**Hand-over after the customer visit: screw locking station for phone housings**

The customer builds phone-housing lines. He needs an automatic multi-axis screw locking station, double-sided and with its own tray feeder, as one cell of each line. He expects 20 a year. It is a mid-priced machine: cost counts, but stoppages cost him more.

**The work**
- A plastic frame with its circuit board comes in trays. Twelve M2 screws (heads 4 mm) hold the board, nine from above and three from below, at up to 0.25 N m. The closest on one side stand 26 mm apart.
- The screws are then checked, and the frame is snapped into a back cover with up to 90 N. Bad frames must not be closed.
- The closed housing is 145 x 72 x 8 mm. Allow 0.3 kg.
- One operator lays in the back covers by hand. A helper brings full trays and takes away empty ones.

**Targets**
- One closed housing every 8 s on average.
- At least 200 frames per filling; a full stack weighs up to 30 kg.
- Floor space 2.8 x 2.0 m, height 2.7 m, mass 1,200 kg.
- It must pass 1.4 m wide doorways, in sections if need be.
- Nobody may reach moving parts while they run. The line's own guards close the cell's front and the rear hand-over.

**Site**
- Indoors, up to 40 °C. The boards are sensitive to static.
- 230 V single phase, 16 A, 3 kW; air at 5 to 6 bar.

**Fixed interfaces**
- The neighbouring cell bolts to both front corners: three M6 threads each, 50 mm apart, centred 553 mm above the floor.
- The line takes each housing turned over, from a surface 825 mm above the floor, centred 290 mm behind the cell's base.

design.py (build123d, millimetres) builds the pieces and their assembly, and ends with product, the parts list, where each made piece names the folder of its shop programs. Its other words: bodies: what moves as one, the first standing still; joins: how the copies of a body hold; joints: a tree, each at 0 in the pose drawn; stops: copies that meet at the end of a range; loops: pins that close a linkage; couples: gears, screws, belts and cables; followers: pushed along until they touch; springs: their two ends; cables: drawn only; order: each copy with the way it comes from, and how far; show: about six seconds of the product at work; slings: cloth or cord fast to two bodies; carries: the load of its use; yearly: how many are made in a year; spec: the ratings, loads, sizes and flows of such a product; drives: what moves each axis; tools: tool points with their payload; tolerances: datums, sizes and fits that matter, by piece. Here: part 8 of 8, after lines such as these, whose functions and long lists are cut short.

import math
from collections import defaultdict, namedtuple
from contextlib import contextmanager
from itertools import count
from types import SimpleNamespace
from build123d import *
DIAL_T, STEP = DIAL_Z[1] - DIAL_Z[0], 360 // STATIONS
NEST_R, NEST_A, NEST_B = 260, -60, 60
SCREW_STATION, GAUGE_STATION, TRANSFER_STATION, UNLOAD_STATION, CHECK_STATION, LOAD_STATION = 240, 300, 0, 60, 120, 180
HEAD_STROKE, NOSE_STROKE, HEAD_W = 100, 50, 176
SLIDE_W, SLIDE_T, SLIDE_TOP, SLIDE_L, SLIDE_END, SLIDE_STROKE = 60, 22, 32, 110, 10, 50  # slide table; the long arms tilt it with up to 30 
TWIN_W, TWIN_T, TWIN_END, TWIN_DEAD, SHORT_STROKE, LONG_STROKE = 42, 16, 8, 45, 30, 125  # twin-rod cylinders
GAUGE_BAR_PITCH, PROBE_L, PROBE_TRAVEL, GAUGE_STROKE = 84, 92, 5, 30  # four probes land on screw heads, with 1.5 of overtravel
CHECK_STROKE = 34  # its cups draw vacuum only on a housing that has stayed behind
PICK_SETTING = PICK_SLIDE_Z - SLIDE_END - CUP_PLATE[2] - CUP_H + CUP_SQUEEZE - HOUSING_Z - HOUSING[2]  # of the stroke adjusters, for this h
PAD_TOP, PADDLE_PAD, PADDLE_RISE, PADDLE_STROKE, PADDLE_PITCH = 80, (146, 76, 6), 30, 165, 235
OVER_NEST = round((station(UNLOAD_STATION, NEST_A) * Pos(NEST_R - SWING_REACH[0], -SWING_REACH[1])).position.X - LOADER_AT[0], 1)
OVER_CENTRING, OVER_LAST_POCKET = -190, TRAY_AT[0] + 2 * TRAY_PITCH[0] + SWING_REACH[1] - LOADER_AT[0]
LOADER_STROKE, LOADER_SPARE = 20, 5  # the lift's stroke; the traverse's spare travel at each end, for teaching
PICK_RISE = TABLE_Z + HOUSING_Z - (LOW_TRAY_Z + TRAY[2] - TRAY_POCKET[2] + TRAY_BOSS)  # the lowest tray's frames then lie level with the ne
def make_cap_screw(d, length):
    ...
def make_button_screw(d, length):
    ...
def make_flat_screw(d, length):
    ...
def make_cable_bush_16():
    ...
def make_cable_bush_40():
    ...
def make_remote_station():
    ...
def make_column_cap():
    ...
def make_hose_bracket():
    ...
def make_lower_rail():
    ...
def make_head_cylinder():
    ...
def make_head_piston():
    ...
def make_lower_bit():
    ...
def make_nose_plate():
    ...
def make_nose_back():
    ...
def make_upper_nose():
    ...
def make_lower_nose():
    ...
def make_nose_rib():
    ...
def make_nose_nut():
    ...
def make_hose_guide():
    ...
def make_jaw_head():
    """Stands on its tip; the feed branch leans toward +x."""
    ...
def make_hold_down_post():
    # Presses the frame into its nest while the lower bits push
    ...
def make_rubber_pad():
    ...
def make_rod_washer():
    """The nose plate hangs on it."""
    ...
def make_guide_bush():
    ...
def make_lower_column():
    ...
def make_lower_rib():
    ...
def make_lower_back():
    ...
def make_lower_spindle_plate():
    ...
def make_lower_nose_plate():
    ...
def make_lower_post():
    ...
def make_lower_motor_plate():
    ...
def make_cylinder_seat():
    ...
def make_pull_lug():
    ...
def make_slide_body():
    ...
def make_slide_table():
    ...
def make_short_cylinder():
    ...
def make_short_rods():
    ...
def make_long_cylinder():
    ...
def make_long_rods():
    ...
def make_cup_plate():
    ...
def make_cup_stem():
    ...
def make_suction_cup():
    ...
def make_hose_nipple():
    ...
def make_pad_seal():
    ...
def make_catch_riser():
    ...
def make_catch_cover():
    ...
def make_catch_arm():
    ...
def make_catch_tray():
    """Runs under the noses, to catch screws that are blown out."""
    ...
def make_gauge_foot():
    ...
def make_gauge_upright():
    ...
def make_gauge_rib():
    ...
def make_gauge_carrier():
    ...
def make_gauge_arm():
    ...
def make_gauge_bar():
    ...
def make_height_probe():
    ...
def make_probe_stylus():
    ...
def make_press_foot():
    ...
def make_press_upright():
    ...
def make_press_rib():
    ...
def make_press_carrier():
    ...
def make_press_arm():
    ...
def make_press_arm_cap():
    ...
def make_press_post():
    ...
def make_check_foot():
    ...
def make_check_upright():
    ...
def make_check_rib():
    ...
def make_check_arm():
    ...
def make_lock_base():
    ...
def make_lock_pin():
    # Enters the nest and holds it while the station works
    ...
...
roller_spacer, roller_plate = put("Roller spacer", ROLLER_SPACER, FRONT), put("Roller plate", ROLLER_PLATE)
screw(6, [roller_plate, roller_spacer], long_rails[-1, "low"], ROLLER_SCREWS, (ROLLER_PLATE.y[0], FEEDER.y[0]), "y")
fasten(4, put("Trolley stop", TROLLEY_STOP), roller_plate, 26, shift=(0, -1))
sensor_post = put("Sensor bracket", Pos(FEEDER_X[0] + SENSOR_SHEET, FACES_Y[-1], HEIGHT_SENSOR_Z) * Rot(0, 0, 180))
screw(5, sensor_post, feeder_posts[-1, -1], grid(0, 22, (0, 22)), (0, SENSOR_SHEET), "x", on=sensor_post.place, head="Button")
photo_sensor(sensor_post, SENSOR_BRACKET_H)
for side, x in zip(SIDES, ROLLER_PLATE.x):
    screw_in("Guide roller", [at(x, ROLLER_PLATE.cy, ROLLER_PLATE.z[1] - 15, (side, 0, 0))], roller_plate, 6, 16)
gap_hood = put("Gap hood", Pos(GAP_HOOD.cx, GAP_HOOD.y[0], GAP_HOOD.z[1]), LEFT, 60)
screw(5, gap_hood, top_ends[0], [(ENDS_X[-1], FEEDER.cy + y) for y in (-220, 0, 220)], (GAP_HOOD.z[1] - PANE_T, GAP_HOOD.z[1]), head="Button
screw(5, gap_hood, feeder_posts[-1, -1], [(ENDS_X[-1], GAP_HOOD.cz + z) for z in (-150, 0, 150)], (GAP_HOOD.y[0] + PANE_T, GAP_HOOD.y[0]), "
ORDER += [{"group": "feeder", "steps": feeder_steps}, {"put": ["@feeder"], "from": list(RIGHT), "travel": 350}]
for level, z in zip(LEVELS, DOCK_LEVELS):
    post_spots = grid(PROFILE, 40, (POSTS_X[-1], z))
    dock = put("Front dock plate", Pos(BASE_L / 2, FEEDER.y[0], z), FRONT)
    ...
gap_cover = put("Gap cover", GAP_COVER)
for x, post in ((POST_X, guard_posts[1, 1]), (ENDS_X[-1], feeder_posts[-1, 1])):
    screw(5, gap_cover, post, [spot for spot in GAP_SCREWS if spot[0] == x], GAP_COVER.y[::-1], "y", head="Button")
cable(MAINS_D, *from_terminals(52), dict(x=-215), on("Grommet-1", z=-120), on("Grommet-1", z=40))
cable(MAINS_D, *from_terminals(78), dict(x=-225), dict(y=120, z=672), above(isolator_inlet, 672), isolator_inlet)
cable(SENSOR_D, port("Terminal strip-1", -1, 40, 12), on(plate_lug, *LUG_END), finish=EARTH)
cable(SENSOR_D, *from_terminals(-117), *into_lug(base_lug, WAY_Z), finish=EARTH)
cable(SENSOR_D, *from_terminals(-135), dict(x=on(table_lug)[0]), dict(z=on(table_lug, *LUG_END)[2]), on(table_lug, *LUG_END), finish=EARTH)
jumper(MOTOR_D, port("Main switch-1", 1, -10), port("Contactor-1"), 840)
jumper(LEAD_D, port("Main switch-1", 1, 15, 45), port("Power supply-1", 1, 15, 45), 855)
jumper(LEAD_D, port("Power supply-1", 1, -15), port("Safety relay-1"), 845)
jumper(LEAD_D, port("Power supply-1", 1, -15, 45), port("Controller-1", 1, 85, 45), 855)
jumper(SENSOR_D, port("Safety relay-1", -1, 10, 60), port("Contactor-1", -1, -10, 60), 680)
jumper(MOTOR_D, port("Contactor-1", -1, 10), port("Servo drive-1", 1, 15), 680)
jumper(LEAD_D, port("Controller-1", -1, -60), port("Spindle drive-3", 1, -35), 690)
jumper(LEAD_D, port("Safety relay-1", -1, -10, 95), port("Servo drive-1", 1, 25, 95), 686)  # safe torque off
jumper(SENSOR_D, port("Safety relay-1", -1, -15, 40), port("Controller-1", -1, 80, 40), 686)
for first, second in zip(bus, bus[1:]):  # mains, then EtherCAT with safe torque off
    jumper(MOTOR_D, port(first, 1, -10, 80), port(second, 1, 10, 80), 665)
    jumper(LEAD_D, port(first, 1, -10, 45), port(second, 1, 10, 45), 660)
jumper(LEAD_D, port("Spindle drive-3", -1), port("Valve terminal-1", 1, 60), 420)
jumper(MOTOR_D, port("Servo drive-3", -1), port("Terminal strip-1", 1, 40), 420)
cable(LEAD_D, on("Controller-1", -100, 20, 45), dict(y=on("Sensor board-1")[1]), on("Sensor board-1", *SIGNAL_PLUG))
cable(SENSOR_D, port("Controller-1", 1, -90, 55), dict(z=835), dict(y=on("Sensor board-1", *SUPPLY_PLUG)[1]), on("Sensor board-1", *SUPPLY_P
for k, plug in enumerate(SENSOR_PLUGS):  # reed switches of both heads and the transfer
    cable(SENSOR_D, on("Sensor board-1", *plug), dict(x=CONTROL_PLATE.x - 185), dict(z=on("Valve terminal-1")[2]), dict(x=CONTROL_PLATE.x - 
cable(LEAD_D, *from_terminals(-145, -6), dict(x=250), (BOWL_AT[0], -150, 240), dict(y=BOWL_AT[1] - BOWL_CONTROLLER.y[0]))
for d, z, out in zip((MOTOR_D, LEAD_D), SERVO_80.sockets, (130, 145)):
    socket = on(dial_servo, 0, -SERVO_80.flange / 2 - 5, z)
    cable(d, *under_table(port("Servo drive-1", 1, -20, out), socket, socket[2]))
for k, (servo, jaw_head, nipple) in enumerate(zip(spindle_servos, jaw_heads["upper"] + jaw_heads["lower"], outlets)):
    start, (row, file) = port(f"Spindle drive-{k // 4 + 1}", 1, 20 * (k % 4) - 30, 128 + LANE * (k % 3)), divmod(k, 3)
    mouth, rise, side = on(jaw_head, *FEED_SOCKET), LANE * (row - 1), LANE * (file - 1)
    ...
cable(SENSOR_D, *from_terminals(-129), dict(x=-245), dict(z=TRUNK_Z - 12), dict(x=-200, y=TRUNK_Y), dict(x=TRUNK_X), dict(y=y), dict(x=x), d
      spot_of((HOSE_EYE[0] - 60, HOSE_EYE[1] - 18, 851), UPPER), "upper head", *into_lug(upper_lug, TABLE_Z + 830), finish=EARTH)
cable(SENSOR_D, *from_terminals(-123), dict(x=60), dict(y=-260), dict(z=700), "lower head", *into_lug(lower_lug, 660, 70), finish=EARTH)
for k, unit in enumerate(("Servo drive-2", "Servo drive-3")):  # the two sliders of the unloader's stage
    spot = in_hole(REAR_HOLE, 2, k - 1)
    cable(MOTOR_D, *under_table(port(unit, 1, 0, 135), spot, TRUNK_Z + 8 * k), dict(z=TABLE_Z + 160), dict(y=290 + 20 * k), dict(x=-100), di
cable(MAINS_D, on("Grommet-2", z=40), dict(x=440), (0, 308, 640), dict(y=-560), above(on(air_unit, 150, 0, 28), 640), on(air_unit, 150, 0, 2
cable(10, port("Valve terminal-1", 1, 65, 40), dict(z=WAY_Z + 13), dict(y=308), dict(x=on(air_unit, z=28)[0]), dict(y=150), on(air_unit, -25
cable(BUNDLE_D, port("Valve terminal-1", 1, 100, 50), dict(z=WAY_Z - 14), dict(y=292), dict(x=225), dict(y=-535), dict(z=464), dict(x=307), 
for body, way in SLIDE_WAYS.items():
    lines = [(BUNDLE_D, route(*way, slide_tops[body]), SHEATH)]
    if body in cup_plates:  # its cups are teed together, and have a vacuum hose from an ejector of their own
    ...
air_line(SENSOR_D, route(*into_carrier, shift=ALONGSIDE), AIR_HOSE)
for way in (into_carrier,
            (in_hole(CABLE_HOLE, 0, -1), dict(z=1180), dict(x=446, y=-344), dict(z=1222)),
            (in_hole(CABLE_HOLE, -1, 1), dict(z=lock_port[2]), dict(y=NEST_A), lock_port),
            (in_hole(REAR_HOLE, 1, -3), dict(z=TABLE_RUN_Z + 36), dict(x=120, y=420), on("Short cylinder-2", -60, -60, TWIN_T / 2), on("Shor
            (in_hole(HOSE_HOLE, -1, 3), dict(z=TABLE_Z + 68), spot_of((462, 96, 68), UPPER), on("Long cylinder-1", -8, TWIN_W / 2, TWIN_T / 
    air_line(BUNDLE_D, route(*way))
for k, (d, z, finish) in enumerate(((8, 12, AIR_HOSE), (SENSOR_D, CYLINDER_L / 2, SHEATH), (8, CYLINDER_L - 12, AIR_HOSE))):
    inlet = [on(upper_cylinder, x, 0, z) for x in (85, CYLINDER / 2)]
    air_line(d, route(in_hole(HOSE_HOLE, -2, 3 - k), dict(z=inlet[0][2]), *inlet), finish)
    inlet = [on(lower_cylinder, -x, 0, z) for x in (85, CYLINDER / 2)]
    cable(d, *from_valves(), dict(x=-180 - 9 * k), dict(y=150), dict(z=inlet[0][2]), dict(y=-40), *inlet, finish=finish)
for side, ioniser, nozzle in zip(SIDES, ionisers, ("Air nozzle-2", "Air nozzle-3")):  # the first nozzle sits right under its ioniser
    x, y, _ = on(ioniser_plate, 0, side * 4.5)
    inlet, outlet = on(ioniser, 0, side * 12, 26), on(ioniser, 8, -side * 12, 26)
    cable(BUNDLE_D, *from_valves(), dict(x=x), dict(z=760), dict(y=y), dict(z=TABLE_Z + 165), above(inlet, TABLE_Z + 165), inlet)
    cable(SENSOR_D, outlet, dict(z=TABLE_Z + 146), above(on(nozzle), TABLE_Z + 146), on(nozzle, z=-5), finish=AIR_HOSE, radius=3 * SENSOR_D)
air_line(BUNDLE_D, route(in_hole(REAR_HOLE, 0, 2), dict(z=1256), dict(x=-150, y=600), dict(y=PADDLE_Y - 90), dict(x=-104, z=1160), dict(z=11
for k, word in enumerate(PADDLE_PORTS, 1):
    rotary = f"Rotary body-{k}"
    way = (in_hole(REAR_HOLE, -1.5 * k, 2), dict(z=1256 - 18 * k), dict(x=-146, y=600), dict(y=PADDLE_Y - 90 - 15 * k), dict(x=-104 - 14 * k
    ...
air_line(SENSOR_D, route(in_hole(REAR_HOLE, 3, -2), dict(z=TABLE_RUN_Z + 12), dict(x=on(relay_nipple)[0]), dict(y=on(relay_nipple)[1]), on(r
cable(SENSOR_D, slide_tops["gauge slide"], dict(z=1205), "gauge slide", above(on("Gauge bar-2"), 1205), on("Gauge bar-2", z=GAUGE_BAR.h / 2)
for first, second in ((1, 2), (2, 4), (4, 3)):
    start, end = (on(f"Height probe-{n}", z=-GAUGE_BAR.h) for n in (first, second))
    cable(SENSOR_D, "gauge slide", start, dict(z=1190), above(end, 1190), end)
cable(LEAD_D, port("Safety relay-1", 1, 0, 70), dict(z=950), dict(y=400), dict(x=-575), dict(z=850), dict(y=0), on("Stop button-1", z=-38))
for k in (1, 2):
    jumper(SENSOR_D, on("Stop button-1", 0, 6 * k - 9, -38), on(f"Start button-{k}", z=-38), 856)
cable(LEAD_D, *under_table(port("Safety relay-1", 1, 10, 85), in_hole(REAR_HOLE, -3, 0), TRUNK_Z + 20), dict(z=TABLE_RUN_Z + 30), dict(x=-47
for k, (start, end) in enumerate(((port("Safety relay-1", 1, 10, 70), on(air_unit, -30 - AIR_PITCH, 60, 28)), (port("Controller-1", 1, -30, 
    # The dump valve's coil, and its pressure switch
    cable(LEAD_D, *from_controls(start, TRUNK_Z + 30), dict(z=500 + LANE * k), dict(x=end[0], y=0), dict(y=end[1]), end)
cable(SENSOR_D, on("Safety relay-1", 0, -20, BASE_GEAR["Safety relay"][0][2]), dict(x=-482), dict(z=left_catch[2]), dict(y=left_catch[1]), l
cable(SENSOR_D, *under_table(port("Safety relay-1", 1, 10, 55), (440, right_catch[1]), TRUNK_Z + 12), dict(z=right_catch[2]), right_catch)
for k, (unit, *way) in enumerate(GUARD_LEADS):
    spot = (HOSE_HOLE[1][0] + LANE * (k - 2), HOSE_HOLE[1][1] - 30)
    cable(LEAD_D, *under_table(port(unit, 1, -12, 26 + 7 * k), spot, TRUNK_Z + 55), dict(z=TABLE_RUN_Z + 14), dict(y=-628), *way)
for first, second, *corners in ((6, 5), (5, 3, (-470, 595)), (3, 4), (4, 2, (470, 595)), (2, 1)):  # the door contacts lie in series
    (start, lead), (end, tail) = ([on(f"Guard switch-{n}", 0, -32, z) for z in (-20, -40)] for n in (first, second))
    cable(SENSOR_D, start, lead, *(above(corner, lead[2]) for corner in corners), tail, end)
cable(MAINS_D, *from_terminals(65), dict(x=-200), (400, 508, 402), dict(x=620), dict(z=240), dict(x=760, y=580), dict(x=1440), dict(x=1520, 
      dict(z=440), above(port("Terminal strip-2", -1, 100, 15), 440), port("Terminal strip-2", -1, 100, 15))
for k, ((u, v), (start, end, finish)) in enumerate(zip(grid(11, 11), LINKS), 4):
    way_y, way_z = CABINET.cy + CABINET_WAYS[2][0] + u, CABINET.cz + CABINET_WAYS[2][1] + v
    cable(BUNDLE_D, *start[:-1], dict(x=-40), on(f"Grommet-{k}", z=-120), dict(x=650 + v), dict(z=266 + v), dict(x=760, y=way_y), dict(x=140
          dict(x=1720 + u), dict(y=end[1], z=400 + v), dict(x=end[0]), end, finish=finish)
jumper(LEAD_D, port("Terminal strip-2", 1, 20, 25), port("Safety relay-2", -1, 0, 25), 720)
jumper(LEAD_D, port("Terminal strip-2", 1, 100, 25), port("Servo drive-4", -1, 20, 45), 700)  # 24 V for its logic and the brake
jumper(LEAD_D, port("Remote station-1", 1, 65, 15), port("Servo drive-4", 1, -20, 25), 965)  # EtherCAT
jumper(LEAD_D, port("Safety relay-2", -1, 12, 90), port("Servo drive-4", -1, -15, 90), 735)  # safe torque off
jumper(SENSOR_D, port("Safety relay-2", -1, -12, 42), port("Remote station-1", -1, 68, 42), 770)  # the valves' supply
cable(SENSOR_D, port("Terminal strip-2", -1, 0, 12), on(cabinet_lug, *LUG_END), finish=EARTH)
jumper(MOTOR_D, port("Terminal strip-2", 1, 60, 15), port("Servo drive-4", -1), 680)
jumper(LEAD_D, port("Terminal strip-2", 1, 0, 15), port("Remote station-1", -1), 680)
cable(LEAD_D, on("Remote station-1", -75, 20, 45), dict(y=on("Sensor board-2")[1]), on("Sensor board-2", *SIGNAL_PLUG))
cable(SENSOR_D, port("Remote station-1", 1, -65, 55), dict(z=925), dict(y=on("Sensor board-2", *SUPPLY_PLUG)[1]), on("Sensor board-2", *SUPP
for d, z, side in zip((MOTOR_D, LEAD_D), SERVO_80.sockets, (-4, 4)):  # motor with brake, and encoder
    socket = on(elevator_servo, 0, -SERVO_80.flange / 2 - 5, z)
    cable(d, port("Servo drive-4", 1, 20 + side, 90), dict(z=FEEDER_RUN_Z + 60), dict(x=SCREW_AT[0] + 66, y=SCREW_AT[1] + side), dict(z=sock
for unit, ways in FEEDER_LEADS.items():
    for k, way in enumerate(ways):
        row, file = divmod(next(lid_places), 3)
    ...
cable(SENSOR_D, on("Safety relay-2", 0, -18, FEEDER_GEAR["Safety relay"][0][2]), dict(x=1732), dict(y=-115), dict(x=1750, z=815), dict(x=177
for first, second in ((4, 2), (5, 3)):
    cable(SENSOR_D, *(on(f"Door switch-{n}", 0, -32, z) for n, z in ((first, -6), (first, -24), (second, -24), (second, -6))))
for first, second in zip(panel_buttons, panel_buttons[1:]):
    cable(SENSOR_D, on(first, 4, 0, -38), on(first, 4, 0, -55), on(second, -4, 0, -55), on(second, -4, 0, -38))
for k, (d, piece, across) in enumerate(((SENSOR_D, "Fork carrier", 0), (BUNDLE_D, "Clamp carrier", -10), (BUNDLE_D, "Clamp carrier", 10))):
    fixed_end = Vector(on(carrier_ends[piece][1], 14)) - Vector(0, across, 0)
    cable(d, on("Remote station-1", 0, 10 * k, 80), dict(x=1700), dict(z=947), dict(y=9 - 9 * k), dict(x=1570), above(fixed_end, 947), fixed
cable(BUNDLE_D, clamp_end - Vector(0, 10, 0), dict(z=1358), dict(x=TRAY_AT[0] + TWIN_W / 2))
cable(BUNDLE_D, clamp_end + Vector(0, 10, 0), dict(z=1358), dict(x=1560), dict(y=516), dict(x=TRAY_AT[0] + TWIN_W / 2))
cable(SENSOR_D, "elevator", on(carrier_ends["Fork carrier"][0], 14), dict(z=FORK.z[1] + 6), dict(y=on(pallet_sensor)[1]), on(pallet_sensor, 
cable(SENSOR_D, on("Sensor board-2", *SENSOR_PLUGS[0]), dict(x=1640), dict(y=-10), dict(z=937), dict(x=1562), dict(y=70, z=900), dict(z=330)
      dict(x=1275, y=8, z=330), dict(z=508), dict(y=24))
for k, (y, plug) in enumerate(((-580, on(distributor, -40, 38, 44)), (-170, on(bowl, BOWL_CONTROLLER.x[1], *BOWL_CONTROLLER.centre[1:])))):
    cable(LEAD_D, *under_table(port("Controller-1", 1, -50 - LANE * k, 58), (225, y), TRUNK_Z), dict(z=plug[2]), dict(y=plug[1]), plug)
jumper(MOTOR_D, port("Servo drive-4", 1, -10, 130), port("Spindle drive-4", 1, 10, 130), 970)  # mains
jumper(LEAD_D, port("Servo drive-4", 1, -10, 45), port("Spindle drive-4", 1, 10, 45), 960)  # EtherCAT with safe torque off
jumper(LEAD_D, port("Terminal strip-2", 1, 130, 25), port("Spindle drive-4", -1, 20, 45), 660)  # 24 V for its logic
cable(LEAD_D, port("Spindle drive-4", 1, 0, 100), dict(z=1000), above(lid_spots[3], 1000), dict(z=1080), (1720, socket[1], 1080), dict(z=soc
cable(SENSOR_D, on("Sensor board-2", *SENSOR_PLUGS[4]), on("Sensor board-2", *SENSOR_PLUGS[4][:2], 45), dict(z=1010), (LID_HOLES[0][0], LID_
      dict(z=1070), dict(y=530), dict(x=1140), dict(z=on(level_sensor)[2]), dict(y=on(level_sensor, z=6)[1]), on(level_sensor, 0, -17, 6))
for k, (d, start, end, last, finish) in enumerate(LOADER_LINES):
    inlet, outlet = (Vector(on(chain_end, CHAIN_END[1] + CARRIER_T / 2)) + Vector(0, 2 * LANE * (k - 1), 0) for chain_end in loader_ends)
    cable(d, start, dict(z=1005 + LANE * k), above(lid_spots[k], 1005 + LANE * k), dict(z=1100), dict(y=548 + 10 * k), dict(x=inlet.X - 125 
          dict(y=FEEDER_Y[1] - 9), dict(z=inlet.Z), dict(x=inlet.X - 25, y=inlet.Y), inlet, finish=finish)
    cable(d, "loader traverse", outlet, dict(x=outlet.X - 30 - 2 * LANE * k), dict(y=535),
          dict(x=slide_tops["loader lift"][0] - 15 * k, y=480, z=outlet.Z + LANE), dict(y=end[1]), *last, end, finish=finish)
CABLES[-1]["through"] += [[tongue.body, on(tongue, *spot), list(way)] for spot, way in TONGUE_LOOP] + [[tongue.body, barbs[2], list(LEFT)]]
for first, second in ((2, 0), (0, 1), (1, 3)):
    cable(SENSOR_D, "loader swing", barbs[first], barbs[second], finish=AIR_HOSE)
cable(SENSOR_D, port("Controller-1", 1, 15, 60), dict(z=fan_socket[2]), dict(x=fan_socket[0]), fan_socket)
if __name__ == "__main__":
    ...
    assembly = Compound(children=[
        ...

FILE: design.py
        *copies("Nose plate", make_nose_plate()),  # Nose plate
        *copies("Nose back", make_nose_back()),  # Nose back
        *copies("Hose guide", make_hose_guide()),  # Hose guide
        *copies("Guide bush", make_guide_bush()),  # Guide bush
        *copies("Hold-down post", make_hold_down_post()),  # Hold-down post
        *copies("Rubber pad", make_rubber_pad()),  # Rubber pad
        *copies("Nose rib", make_nose_rib()),  # Nose rib
        *copies("Upper nose", make_upper_nose()),  # Upper nose
        *copies("Nose nut", make_nose_nut()),  # Nose nut
        *copies("Jaw head", make_jaw_head()),  # Jaw head
        *copies("Rod washer", make_rod_washer()),  # Rod washer
        *copies("Column cap", make_column_cap()),  # Column cap
        *copies("Head cylinder", make_head_cylinder()),  # Head cylinder
        *copies("Head piston", make_head_piston()),  # Head piston
        *copies("Hose bracket", make_hose_bracket()),  # Hose bracket
        *copies("Lower column", make_lower_column()),  # Lower column
        *copies("Lower rib", make_lower_rib()),  # Lower rib
        *copies("Lower rail", make_lower_rail()),  # Lower rail
        *copies("Lower spindle plate", make_lower_spindle_plate()),  # Lower spindle plate
        *copies("Lower back", make_lower_back()),  # Lower back
        *copies("Pull lug", make_pull_lug()),  # Pull lug
        *copies("Lower bit", make_lower_bit()),  # Lower bit
        *copies("Lower post", make_lower_post()),  # Lower post
        *copies("Lower motor plate", make_lower_motor_plate()),  # Lower motor plate
        *copies("Lower nose plate", make_lower_nose_plate()),  # Lower nose plate
        *copies("Lower nose", make_lower_nose()),  # Lower nose
        *copies("Cylinder seat", make_cylinder_seat()),  # Cylinder seat
        *copies("Catch riser", make_catch_riser()),  # Catch riser
        *copies("Long cylinder", make_long_cylinder()),  # Long cylinder
        *copies("Long rods", make_long_rods()),  # Long rods
        *copies("Catch arm", make_catch_arm()),  # Catch arm
        *copies("Catch tray", make_catch_tray()),  # Catch tray
        *copies("Catch cover", make_catch_cover()),  # Catch cover
        *copies("Gauge foot", make_gauge_foot()),  # Gauge foot
        *copies("Gauge upright", make_gauge_upright()),  # Gauge upright
        *copies("Slide body", make_slide_body()),  # Slide body
        *copies("Slide table", make_slide_table()),  # Slide table
        *copies("Gauge rib", make_gauge_rib()),  # Gauge rib
        *copies("Gauge carrier", make_gauge_carrier()),  # Gauge carrier
        *copies("Gauge arm", make_gauge_arm()),  # Gauge arm
        *copies("Gauge bar", make_gauge_bar()),  # Gauge bar
        *copies("Height probe", make_height_probe()),  # Height probe
        *copies("Probe stylus", make_probe_stylus()),  # Probe stylus
        *copies("Lock base", make_lock_base()),  # Lock base
        *copies("Short cylinder", make_short_cylinder()),  # Short cylinder
        *copies("Short rods", make_short_rods()),  # Short rods
        *copies("Lock pin", make_lock_pin()),  # Lock pin
        *copies("Press foot", make_press_foot()),  # Press foot
        *copies("Press upright", make_press_upright()),  # Press upright
        *copies("Press rib", make_press_rib()),  # Press rib
        *copies("Press arm", make_press_arm()),  # Press arm
        *copies("Press carrier", make_press_carrier()),  # Press carrier
        *copies("Press arm cap", make_press_arm_cap()),  # Press arm cap
        *copies("Press post", make_press_post()),  # Press post
        *copies("Cup plate", make_cup_plate()),  # Cup plate
        *copies("Cup stem", make_cup_stem()),  # Cup stem
        *copies("Suction cup", make_suction_cup()),  # Suction cup
        *copies("Slot nut M6", make_slot_nut_m6()),  # Slot nut M6
        *copies("Check foot", make_check_foot()),  # Check foot
        *copies("Check upright", make_check_upright()),  # Check upright
        *copies("Check rib", make_check_rib()),  # Check rib
        *copies("Check arm", make_check_arm()),  # Check arm
        *copies("Transfer foot", make_transfer_foot()),  # Transfer foot
        *copies("Transfer upright", make_transfer_upright()),  # Transfer upright
        *copies("Transfer beam", make_transfer_beam()),  # Transfer beam
        *copies("Mini rail", make_mini_rail()),  # Mini rail
        *copies("Mini block", make_mini_block()),  # Mini block
        *copies("Transfer carriage", make_transfer_carriage()),  # Transfer carriage
        *copies("Transfer arm", make_transfer_arm()),  # Transfer arm
        *copies("Transfer stop", make_transfer_stop()),  # Transfer stop
        *copies("Transfer lug", make_transfer_lug()),  # Transfer lug
        *copies("Round cylinder", make_round_cylinder()),  # Round cylinder
        *copies("Round piston", make_round_piston()),  # Round piston
        *copies("Relay post", make_relay_post()),  # Relay post
        *copies("Beam post", make_beam_post()),  # Beam post
        *copies("Beam foot", make_beam_foot()),  # Beam foot
        *copies("Beam gusset", make_beam_gusset()),  # Beam gusset
        *copies("Beam", make_beam()),  # Beam

        *copies("Stage", make_stage()),  # Stage
        *copies("Stage end", make_stage_end()),  # Stage end
        *copies("Stage slider", make_stage_slider()),  # Stage slider
        *copies("Hanger", make_hanger()),  # Hanger
        *copies("Hanger face", make_hanger_face()),  # Hanger face
        *copies("Flip cap", make_flip_cap()),  # Flip cap
        *copies("Flip spine", make_flip_spine()),  # Flip spine
        *copies("Lift cylinder", make_lift_cylinder()),  # Lift cylinder
        *copies("Lift slider", make_lift_slider()),  # Lift slider
        *copies("Upper adapter", make_upper_adapter()),  # Upper adapter
        *copies("Rotary body", make_rotary_body()),  # Rotary body
        *copies("Rotary table", make_rotary_table()),  # Rotary table
        *copies("Paddle hub", make_paddle_hub()),  # Paddle hub
        *copies("Paddle", make_paddle()),  # Paddle
        *copies("Vacuum pad", make_vacuum_pad()),  # Vacuum pad
        *copies("Pad seal", make_pad_seal()),  # Pad seal
        *copies("Hose nipple", make_hose_nipple()),  # Hose nipple
        *copies("Lower adapter", make_lower_adapter()),  # Lower adapter
        *copies("Carrier anchor", make_carrier_anchor()),  # Carrier anchor
        *copies("Carrier tow", make_carrier_tow()),  # Carrier tow
        *copies("Pick carrier", make_pick_carrier()),  # Pick carrier
        *copies("Carrier end", make_carrier_end()),  # Carrier end
        *copies("Kick plate", make_kick_plate()),  # Kick plate
        *copies("Guard post", make_guard_post()),  # Guard post
        *copies("Guard sill", make_guard_sill()),  # Guard sill
        *copies("Window post", make_window_post()),  # Window post
        *copies("Window pane", make_window_pane()),  # Window pane
        *copies("Guard side rail", make_guard_side_rail()),  # Guard side rail
        *copies("Guard cross rail", make_guard_cross_rail()),  # Guard cross rail
        *copies("Front roof pane", make_front_roof_pane()),  # Front roof pane
        *copies("Rear roof pane", make_rear_roof_pane()),  # Rear roof pane
        *copies("Tower pole", make_tower_pole()),  # Tower pole
        *copies("Green tier", make_green_tier()),  # Green tier
        *copies("Yellow tier", make_yellow_tier()),  # Yellow tier
        *copies("Red tier", make_red_tier()),  # Red tier
        *copies("Hood rim", make_hood_rim()),  # Hood rim
        *copies("Hood window wall", make_hood_window_wall()),  # Hood window wall
        *copies("Hood wall", make_hood_wall()),  # Hood wall
        *copies("Curtain strap", make_curtain_strap()),  # Curtain strap
        *copies("Light curtain", make_light_curtain()),  # Light curtain
        *copies("Slot nut M5", make_slot_nut_m5()),  # Slot nut M5
        *copies("Guard switch", make_guard_switch()),  # Guard switch
        *copies("Tall door pane", make_tall_door_pane()),  # Tall door pane
        *copies("Tall door stile", make_tall_door_stile()),  # Tall door stile
        *copies("Tall door rail", make_tall_door_rail()),  # Tall door rail
        *copies("Corner screw", make_corner_screw()),  # Corner screw
        *copies("Door strike", make_door_strike()),  # Door strike
        *copies("Door pull", make_door_pull()),  # Door pull
        *copies("Hinge leaf", make_hinge_leaf()),  # Hinge leaf
        *copies("Hinge flap", make_hinge_flap()),  # Hinge flap
        *copies("Short door pane", make_short_door_pane()),  # Short door pane
        *copies("Short door stile", make_short_door_stile()),  # Short door stile
        *copies("Short door rail", make_short_door_rail()),  # Short door rail
        *copies("Rear door pane", make_rear_door_pane()),  # Rear door pane
        *copies("Guard door stile", make_guard_door_stile()),  # Guard door stile
        *copies("Rear door rail", make_rear_door_rail()),  # Rear door rail
        *copies("Side door pane", make_side_door_pane()),  # Side door pane
        *copies("Side door rail", make_side_door_rail()),  # Side door rail
        *copies("Screen door pane", make_screen_door_pane()),  # Screen door pane
        *copies("Screen case", make_screen_case()),  # Screen case
        *copies("Screen glass", make_screen_glass()),  # Screen glass
        *copies("Screen box", make_screen_box()),  # Screen box
        *copies("Box bar", make_box_bar()),  # Box bar
        *copies("Cable bush 16", make_cable_bush_16()),  # Cable bush 16
        *copies("Torque display", make_torque_display()),  # Torque display
        *copies("Feeder post", make_feeder_post()),  # Feeder post
        *copies("Bottom rail", make_bottom_rail()),  # Bottom rail
        *copies("End rail", make_end_rail()),  # End rail
        *copies("Door post", make_door_post()),  # Door post
        *copies("Long rail", make_long_rail()),  # Long rail
        *copies("Feeder foot plate", make_feeder_foot_plate()),  # Feeder foot plate
        *copies("Cabinet door", make_cabinet_door()),  # Cabinet door
        *copies("Cabinet", make_cabinet()),  # Cabinet
        *copies("Cabinet lid", make_cabinet_lid()),  # Cabinet lid
        *copies("Cable bush 40", make_cable_bush_40()),  # Cable bush 40
        *copies("Remote station", make_remote_station()),  # Remote station
        *copies("Keeper post", make_keeper_post()),  # Keeper post
        *copies("Keeper disc", make_keeper_disc()),  # Keeper disc
        *copies("Carrier spacer", make_carrier_spacer()),  # Carrier spacer
        *copies("Short spacer", make_short_spacer()),  # Short spacer
        *copies("Carrier bracket", make_carrier_bracket()),  # Carrier bracket
        *copies("Bearer", make_bearer()),  # Bearer
        *copies("Bearer bracket", make_bearer_bracket()),  # Bearer bracket
        *copies("Bed", make_bed()),  # Bed
        *copies("Drawer runner", make_drawer_runner()),  # Drawer runner
        *copies("Drawer slide", make_drawer_slide()),  # Drawer slide
        *copies("Drawer plate", make_drawer_plate()),  # Drawer plate
        *copies("Stack post", make_stack_post()),  # Stack post
        *copies("Cone pin", make_cone_pin()),  # Cone pin
        *copies("Drawer spacer", make_drawer_spacer()),  # Drawer spacer
        *copies("Drawer front", make_drawer_front()),  # Drawer front
        *copies("Drawer handle", make_drawer_handle()),  # Drawer handle
        *copies("Stack sensor post", make_stack_sensor_post()),  # Stack sensor post
        *copies("Photo sensor", make_photo_sensor()),  # Photo sensor
        *copies("Lock stand", make_lock_stand()),  # Lock stand
        *copies("Drawer lock", make_drawer_lock()),  # Drawer lock
        *copies("Floating support", make_floating_support()),  # Floating support
        *copies("Floating support ring", make_floating_support_ring()),  # Floating support ring
        *copies("Elevator rod", make_elevator_rod()),  # Elevator rod
        *copies("Stop collar", make_stop_collar()),  # Stop collar
        *copies("Fork", make_fork()),  # Fork
        *copies("Fork rib", make_fork_rib()),  # Fork rib
        *copies("Ball bushing", make_ball_bushing()),  # Ball bushing
        *copies("Ball nut", make_ball_nut()),  # Ball nut
        *copies("Ball screw", make_ball_screw()),  # Ball screw
        *copies("Fork tow", make_fork_tow()),  # Fork tow
        *copies("Fork carrier", make_fork_carrier()),  # Fork carrier
        *copies("Clamp carrier", make_clamp_carrier()),  # Clamp carrier
        *copies("Pallet", make_pallet()),  # Pallet
        *copies("Pallet bar", make_pallet_bar()),  # Pallet bar
        *copies("Tray", make_tray()),  # Tray
        *copies("Loader axis", make_loader_axis()),  # Loader axis
        *copies("Loader slider", make_loader_slider()),  # Loader slider
        *copies("Axis bracket", make_axis_bracket()),  # Axis bracket
        *copies("Loader arm", make_loader_arm()),  # Loader arm
        *copies("Swing plate", make_swing_plate()),  # Swing plate
        *copies("Swing servo", make_swing_servo()),  # Swing servo
        *copies("Swing flange", make_swing_flange()),  # Swing flange
        *copies("Cup tongue", make_cup_tongue()),  # Cup tongue
        *copies("Flat cup", make_flat_cup()),  # Flat cup
        *copies("Loader carrier", make_loader_carrier()),  # Loader carrier
        *copies("Centring nest", make_centring_nest()),  # Centring nest
        *copies("Gap hood", make_gap_hood()),  # Gap hood
        *copies("Inner rail", make_inner_rail()),  # Inner rail
        *copies("Front clamp seat", make_front_clamp_seat()),  # Front clamp seat
        *copies("Clamp cylinder", make_clamp_cylinder()),  # Clamp cylinder
        *copies("Clamp rods", make_clamp_rods()),  # Clamp rods
        *copies("Blade rail", make_blade_rail()),  # Blade rail
        *copies("Clamp blade", make_clamp_blade()),  # Clamp blade
        *copies("Blade fence", make_blade_fence()),  # Blade fence
        *copies("Rear clamp seat", make_rear_clamp_seat()),  # Rear clamp seat
        *copies("Crown plate", make_crown_plate()),  # Crown plate
        *copies("Crown guide", make_crown_guide()),  # Crown guide
        *copies("Rod cap", make_rod_cap()),  # Rod cap
        *copies("Fixed support", make_fixed_support()),  # Fixed support
        *copies("Fixed support sleeve", make_fixed_support_sleeve()),  # Fixed support sleeve
        *copies("Motor cheek", make_motor_cheek()),  # Motor cheek
        *copies("Motor seat", make_motor_seat()),  # Motor seat
        *copies("Motor cover", make_motor_cover()),  # Motor cover
        *copies("End guide", make_end_guide()),  # End guide
        *copies("Front guide", make_front_guide()),  # Front guide
        *copies("Rear guide", make_rear_guide()),  # Rear guide
        *copies("Front deck", make_front_deck()),  # Front deck
        *copies("Rear deck", make_rear_deck()),  # Rear deck
        *copies("End deck", make_end_deck()),  # End deck
        *copies("Operator panel", make_operator_panel()),  # Operator panel
        *copies("Panel screen case", make_panel_screen_case()),  # Panel screen case
        *copies("Green button", make_green_button()),  # Green button
        *copies("Red button", make_red_button()),  # Red button
        *copies("Door switch", make_door_switch()),  # Door switch
        *copies("Flap pane", make_flap_pane()),  # Flap pane
        *copies("Flap stile", make_flap_stile()),  # Flap stile
        *copies("Flap rail", make_flap_rail()),  # Flap rail
        *copies("Hatch pane", make_hatch_pane()),  # Hatch pane
        *copies("Hatch rail", make_hatch_rail()),  # Hatch rail
        *copies("Service door pane", make_service_door_pane()),  # Service door pane
        *copies("Service door stile", make_service_door_stile()),  # Service door stile
        *copies("Service door rail", make_service_door_rail()),  # Service door rail
        *copies("Curtain post", make_curtain_post()),  # Curtain post
        *copies("Sensor post", make_sensor_post()),  # Sensor post
        *copies("Curtain bracket", make_curtain_bracket()),  # Curtain bracket
        *copies("Roller spacer", make_roller_spacer()),  # Roller spacer
        *copies("Roller plate", make_roller_plate()),  # Roller plate
        *copies("Trolley stop", make_trolley_stop()),  # Trolley stop
        *copies("Sensor bracket", make_sensor_bracket()),  # Sensor bracket
        *copies("Guide roller", make_guide_roller()),  # Guide roller
        *copies("Front dock plate", make_front_dock_plate()),  # Front dock plate
        *copies("Rear dock plate", make_rear_dock_plate()),  # Rear dock plate
        *copies("Gap cover", make_gap_cover()),  # Gap cover
        *copies("Button screw M4x8", make_button_screw(4, 8)),  # Button screw M4x8
        *copies("Button screw M5x10", make_button_screw(5, 10)),  # Button screw M5x10
        *copies("Button screw M5x12", make_button_screw(5, 12)),  # Button screw M5x12
        *copies("Button screw M5x16", make_button_screw(5, 16)),  # Button screw M5x16
        *copies("Button screw M6x12", make_button_screw(6, 12)),  # Button screw M6x12
        *copies("Button screw M6x16", make_button_screw(6, 16)),  # Button screw M6x16
        *copies("Button screw M8x20", make_button_screw(8, 20)),  # Button screw M8x20
        *copies("Cap screw M3x8", make_cap_screw(3, 8)),  # Cap screw M3x8
        *copies("Cap screw M3x12", make_cap_screw(3, 12)),  # Cap screw M3x12
        *copies("Cap screw M4x12", make_cap_screw(4, 12)),  # Cap screw M4x12
        *copies("Cap screw M4x16", make_cap_screw(4, 16)),  # Cap screw M4x16
        *copies("Cap screw M5x16", make_cap_screw(5, 16)),  # Cap screw M5x16
        *copies("Cap screw M5x20", make_cap_screw(5, 20)),  # Cap screw M5x20
        *copies("Cap screw M5x35", make_cap_screw(5, 35)),  # Cap screw M5x35
        *copies("Cap screw M6x20", make_cap_screw(6, 20)),  # Cap screw M6x20
        *copies("Cap screw M6x25", make_cap_screw(6, 25)),  # Cap screw M6x25
        *copies("Cap screw M6x40", make_cap_screw(6, 40)),  # Cap screw M6x40
        *copies("Cap screw M6x70", make_cap_screw(6, 70)),  # Cap screw M6x70
        *copies("Cap screw M6x90", make_cap_screw(6, 90)),  # Cap screw M6x90
        *copies("Cap screw M8x30", make_cap_screw(8, 30)),  # Cap screw M8x30
        *copies("Cap screw M8x45", make_cap_screw(8, 45)),  # Cap screw M8x45
        *copies("Flat screw M4x10", make_flat_screw(4, 10)),  # Flat screw M4x10
        *copies("Flat screw M5x16", make_flat_screw(5, 16)),  # Flat screw M5x16
        *copies("Flat screw M6x20", make_flat_screw(6, 20)),  # Flat screw M6x20
        *copies("Flat screw M8x25", make_flat_screw(8, 25)),  # Flat screw M8x25
        *copies("Flat screw M8x40", make_flat_screw(8, 40)),  # Flat screw M8x40
        *copies("Flat screw M10x35", make_flat_screw(10, 35)),  # Flat screw M10x35
    ])

SPINDLE_JOINTS = list(rotors)
product = {
    "name": "Rotary-table double-sided multi-spindle screw locking station with tray feeder",
    "yearly": 20,
    "pieces": PIECES,

    "bodies": BODIES,
    "joins": JOINS,
    "joints": JOINTS,
    "drives": DRIVES,
    "stops": STOPS,
    "loops": LOOPS,
    "couples": COUPLES,
    "followers": FOLLOWERS,
    "springs": SPRINGS,
    "slings": SLINGS,
    "tools": TOOL_POINTS,
    # Rails
    #   230 V 16 A: mains cable, Grommet-1, inlet terminals of Terminal strip-1, Main switch-1 with its handle on the door.
    #   Earth: from the inlet straight to the earth bar of Terminal strip-1; a wire each to control plate, base frame, table, both motor plates and the feeder.
    #   230 V 12 A, switched: Contactor-1, the chain of links over all drives, Terminal strip-1, bowl feeder, link cable to Terminal strip-2, Servo drive-4, Spindle drive-4.
    #   24 V 10 A: Power supply-1, to safety relay and controller, and on by their leads to valves, screens, lamps and Sensor board-1 (0.75 A fuse);
    #     by a link of its own to Terminal strip-2, and from there to Safety relay-2, Servo drive-4, Spindle drive-4, Remote station-1 and Sensor board-2.
    #   Air, 6 bar: Grommet-2, Air unit-1 with its dump valve, a 10 mm hose to Valve terminal-1; 8 mm hoses on to the screw distributor and Remote station-1.
    #   EtherCAT: Controller-1 to the six drives and the valve terminal, and by a link to Remote station-1, Servo drive-4 and Spindle drive-4.
    # Motors, brakes and encoders
    #   The dial's servo (4 A, 12 A peak) with its 24 V brake, and its encoder: Servo drive-1 and its brake output, a 7 and a 5 mm cable under the table.
    #   Both stage sliders (2 A, 6 A peak) with their encoders: Servo drive-2 and -3, a 7 mm cable each through the rear hole.
    #   Twelve spindle servos (1 A, 3 A peak) with their encoders: Spindle drive-1 to -3, a 5 mm hybrid cable each; the upper nine by the hose bracket.
    #   The elevator's servo with its 24 V brake, and its encoder: Servo drive-4 and its brake output, a 7 and a 5 mm cable through the crown plate.
    #   The loader's traverse (1 A, 3 A peak) and swing (0.6 A, 1.8 A peak) with their encoders: Spindle drive-4, a 5 mm hybrid cable each; the swing's by the chain.
    #   The bowl feeder's coil: the amplitude controller on its drive, which Controller-1 starts and stops by a 5 mm lead.
    #   The cabinet fan (0.2 A) runs while the isolator is on: the 24 V terminals of Controller-1, a 4 mm lead through the cable entry.
    # Cylinders, sensors and buttons
    #   The screw distributor's shuttle and blow valves and its sensors: 24 V outputs and inputs of Controller-1, a 5 mm lead.
    #   Each small cylinder with its reed switches or height probes: Valve terminal-1 and its inputs, a bundle of its own; tray clamps: Remote station-1.
    #   Five cup plates, two paddles and the relay pad: the eight ejectors and vacuum switches of Valve terminal-1, a 4 mm hose each.
    #   The loader's lift and cups: the third valve, the ejector and the vacuum switch of Remote station-1, a bundle and a 4 mm hose by the chain.
    #   Stop button-1, two-hand start (held while the dial turns), the guard's curtain, six guard doors and four base doors: Safety relay-1.
    #   Stop button-2, both curtains and five doors of the feeder: Safety relay-2; the safety link carries a stop from either relay to the other.
    #   A stop brakes the servos, then takes their torque off, drops both brakes, opens Contactor-1 and vents the dump valve.
    "cables": CABLES,
    "order": ORDER,  # screws on moving bodies and in the heads are set with thread locker
    # The elevator holds the stack's uppermost tray level with the nests. The loader takes a frame from it, centres it, and waits before the dial.
    # When that tray is empty the loader parks, and the elevator hands the tray up to the clamp blades, from which it is lifted off.
    # The cycle, by the stations' angles:
    #    60  once the press has found nest A empty and has risen, the loader reaches under it and sets the frame in A.
    #   180  the operator lays a back cover, hollow side up, in nest B.
    #   240  two pads hold the frame down with 110 N, and nine upper and three lower bits screw its board on, with 24 N each.
    #   300  four probes gauge the screws.
    #     0  the transfer takes a good frame from A, and presses it into the cover in B until it snaps home; a bad one stays in A.
    #    60  the unloader takes the closed housing from B; the press sets its cups on A, and by their vacuum finds a frame that has stayed.
    #   120  the check pad proves in the same way that B is empty. What has stayed is shown to the operator, who takes it out.
    # The line's guards close the open front and the paddles.
    "show": [
        {"move": {"upper head": HEAD_STROKE, "lower head": HEAD_STROKE, "gauge slide": GAUGE_STROKE, "press slide": SLIDE_STROKE, "check slide": CHECK_STROKE,
                  "transfer lift": SLIDE_STROKE, "inner lift": PICK_SETTING, "transfer lock pin": SHORT_STROKE, "unload lock pin": SHORT_STROKE,
                  "outer traverse": -354, **dict.fromkeys(SPINDLE_JOINTS, 720),
                  "elevator": PICK_RISE, "loader traverse": OVER_LAST_POCKET, "loader swing": 90, "loader lift": LOADER_STROKE}, "seconds": 3},
        {"move": {"upper head": 0, "lower head": 0, "gauge slide": 0, "press slide": 0, "check slide": 0, "transfer lift": 0, "inner lift": 0,
                  "upper paddle": 180, "loader lift": 0}, "seconds": 0.7},
        {"move": {"transfer": NEST_B - NEST_A, "catch tray": LONG_STROKE, "paddle lift": PADDLE_STROKE, "loader traverse": OVER_CENTRING, "loader swing": 0}, "seconds": 1},
        {"move": {"transfer lift": SLIDE_STROKE, "loader traverse": OVER_NEST, "loader swing": UNLOAD_STATION, "elevator": 560}, "seconds": 0.8},
        {"move": {"transfer lift": 0, "catch tray": 0, "paddle lift": 0, "loader lift": LOADER_STROKE, "elevator": 650}, "seconds": 0.6},
        {"move": {"transfer lock pin": 0, "unload lock pin": 0, "transfer": 0, "upper paddle": 0, "lower paddle": 180, "loader lift": 0, "elevator": 740}, "seconds": 0.7},
        {"move": {"dial": STEP, "inner traverse": 354, "outer traverse": 0, "lower paddle": 0, "loader traverse": 0, "loader swing": 0}, "seconds": 1},
    ],
    # At the trial fitting, before coating, each pair is aligned and screwed tight, and its dowel holes are drilled and reamed through both.
    "tolerances": {"together": [["Column shim", "Table plate"], ["Column foot", "Table plate"], ["Column foot", "Column shim"],
                                ["Column foot", "Column"], ["Column foot", "Lower column"]]},
    "carries": [{"on": ["Fork-1"], "newtons": 300}],
    "spec": {"grams": 930000, "volts": 230, "watts": 3000},
}
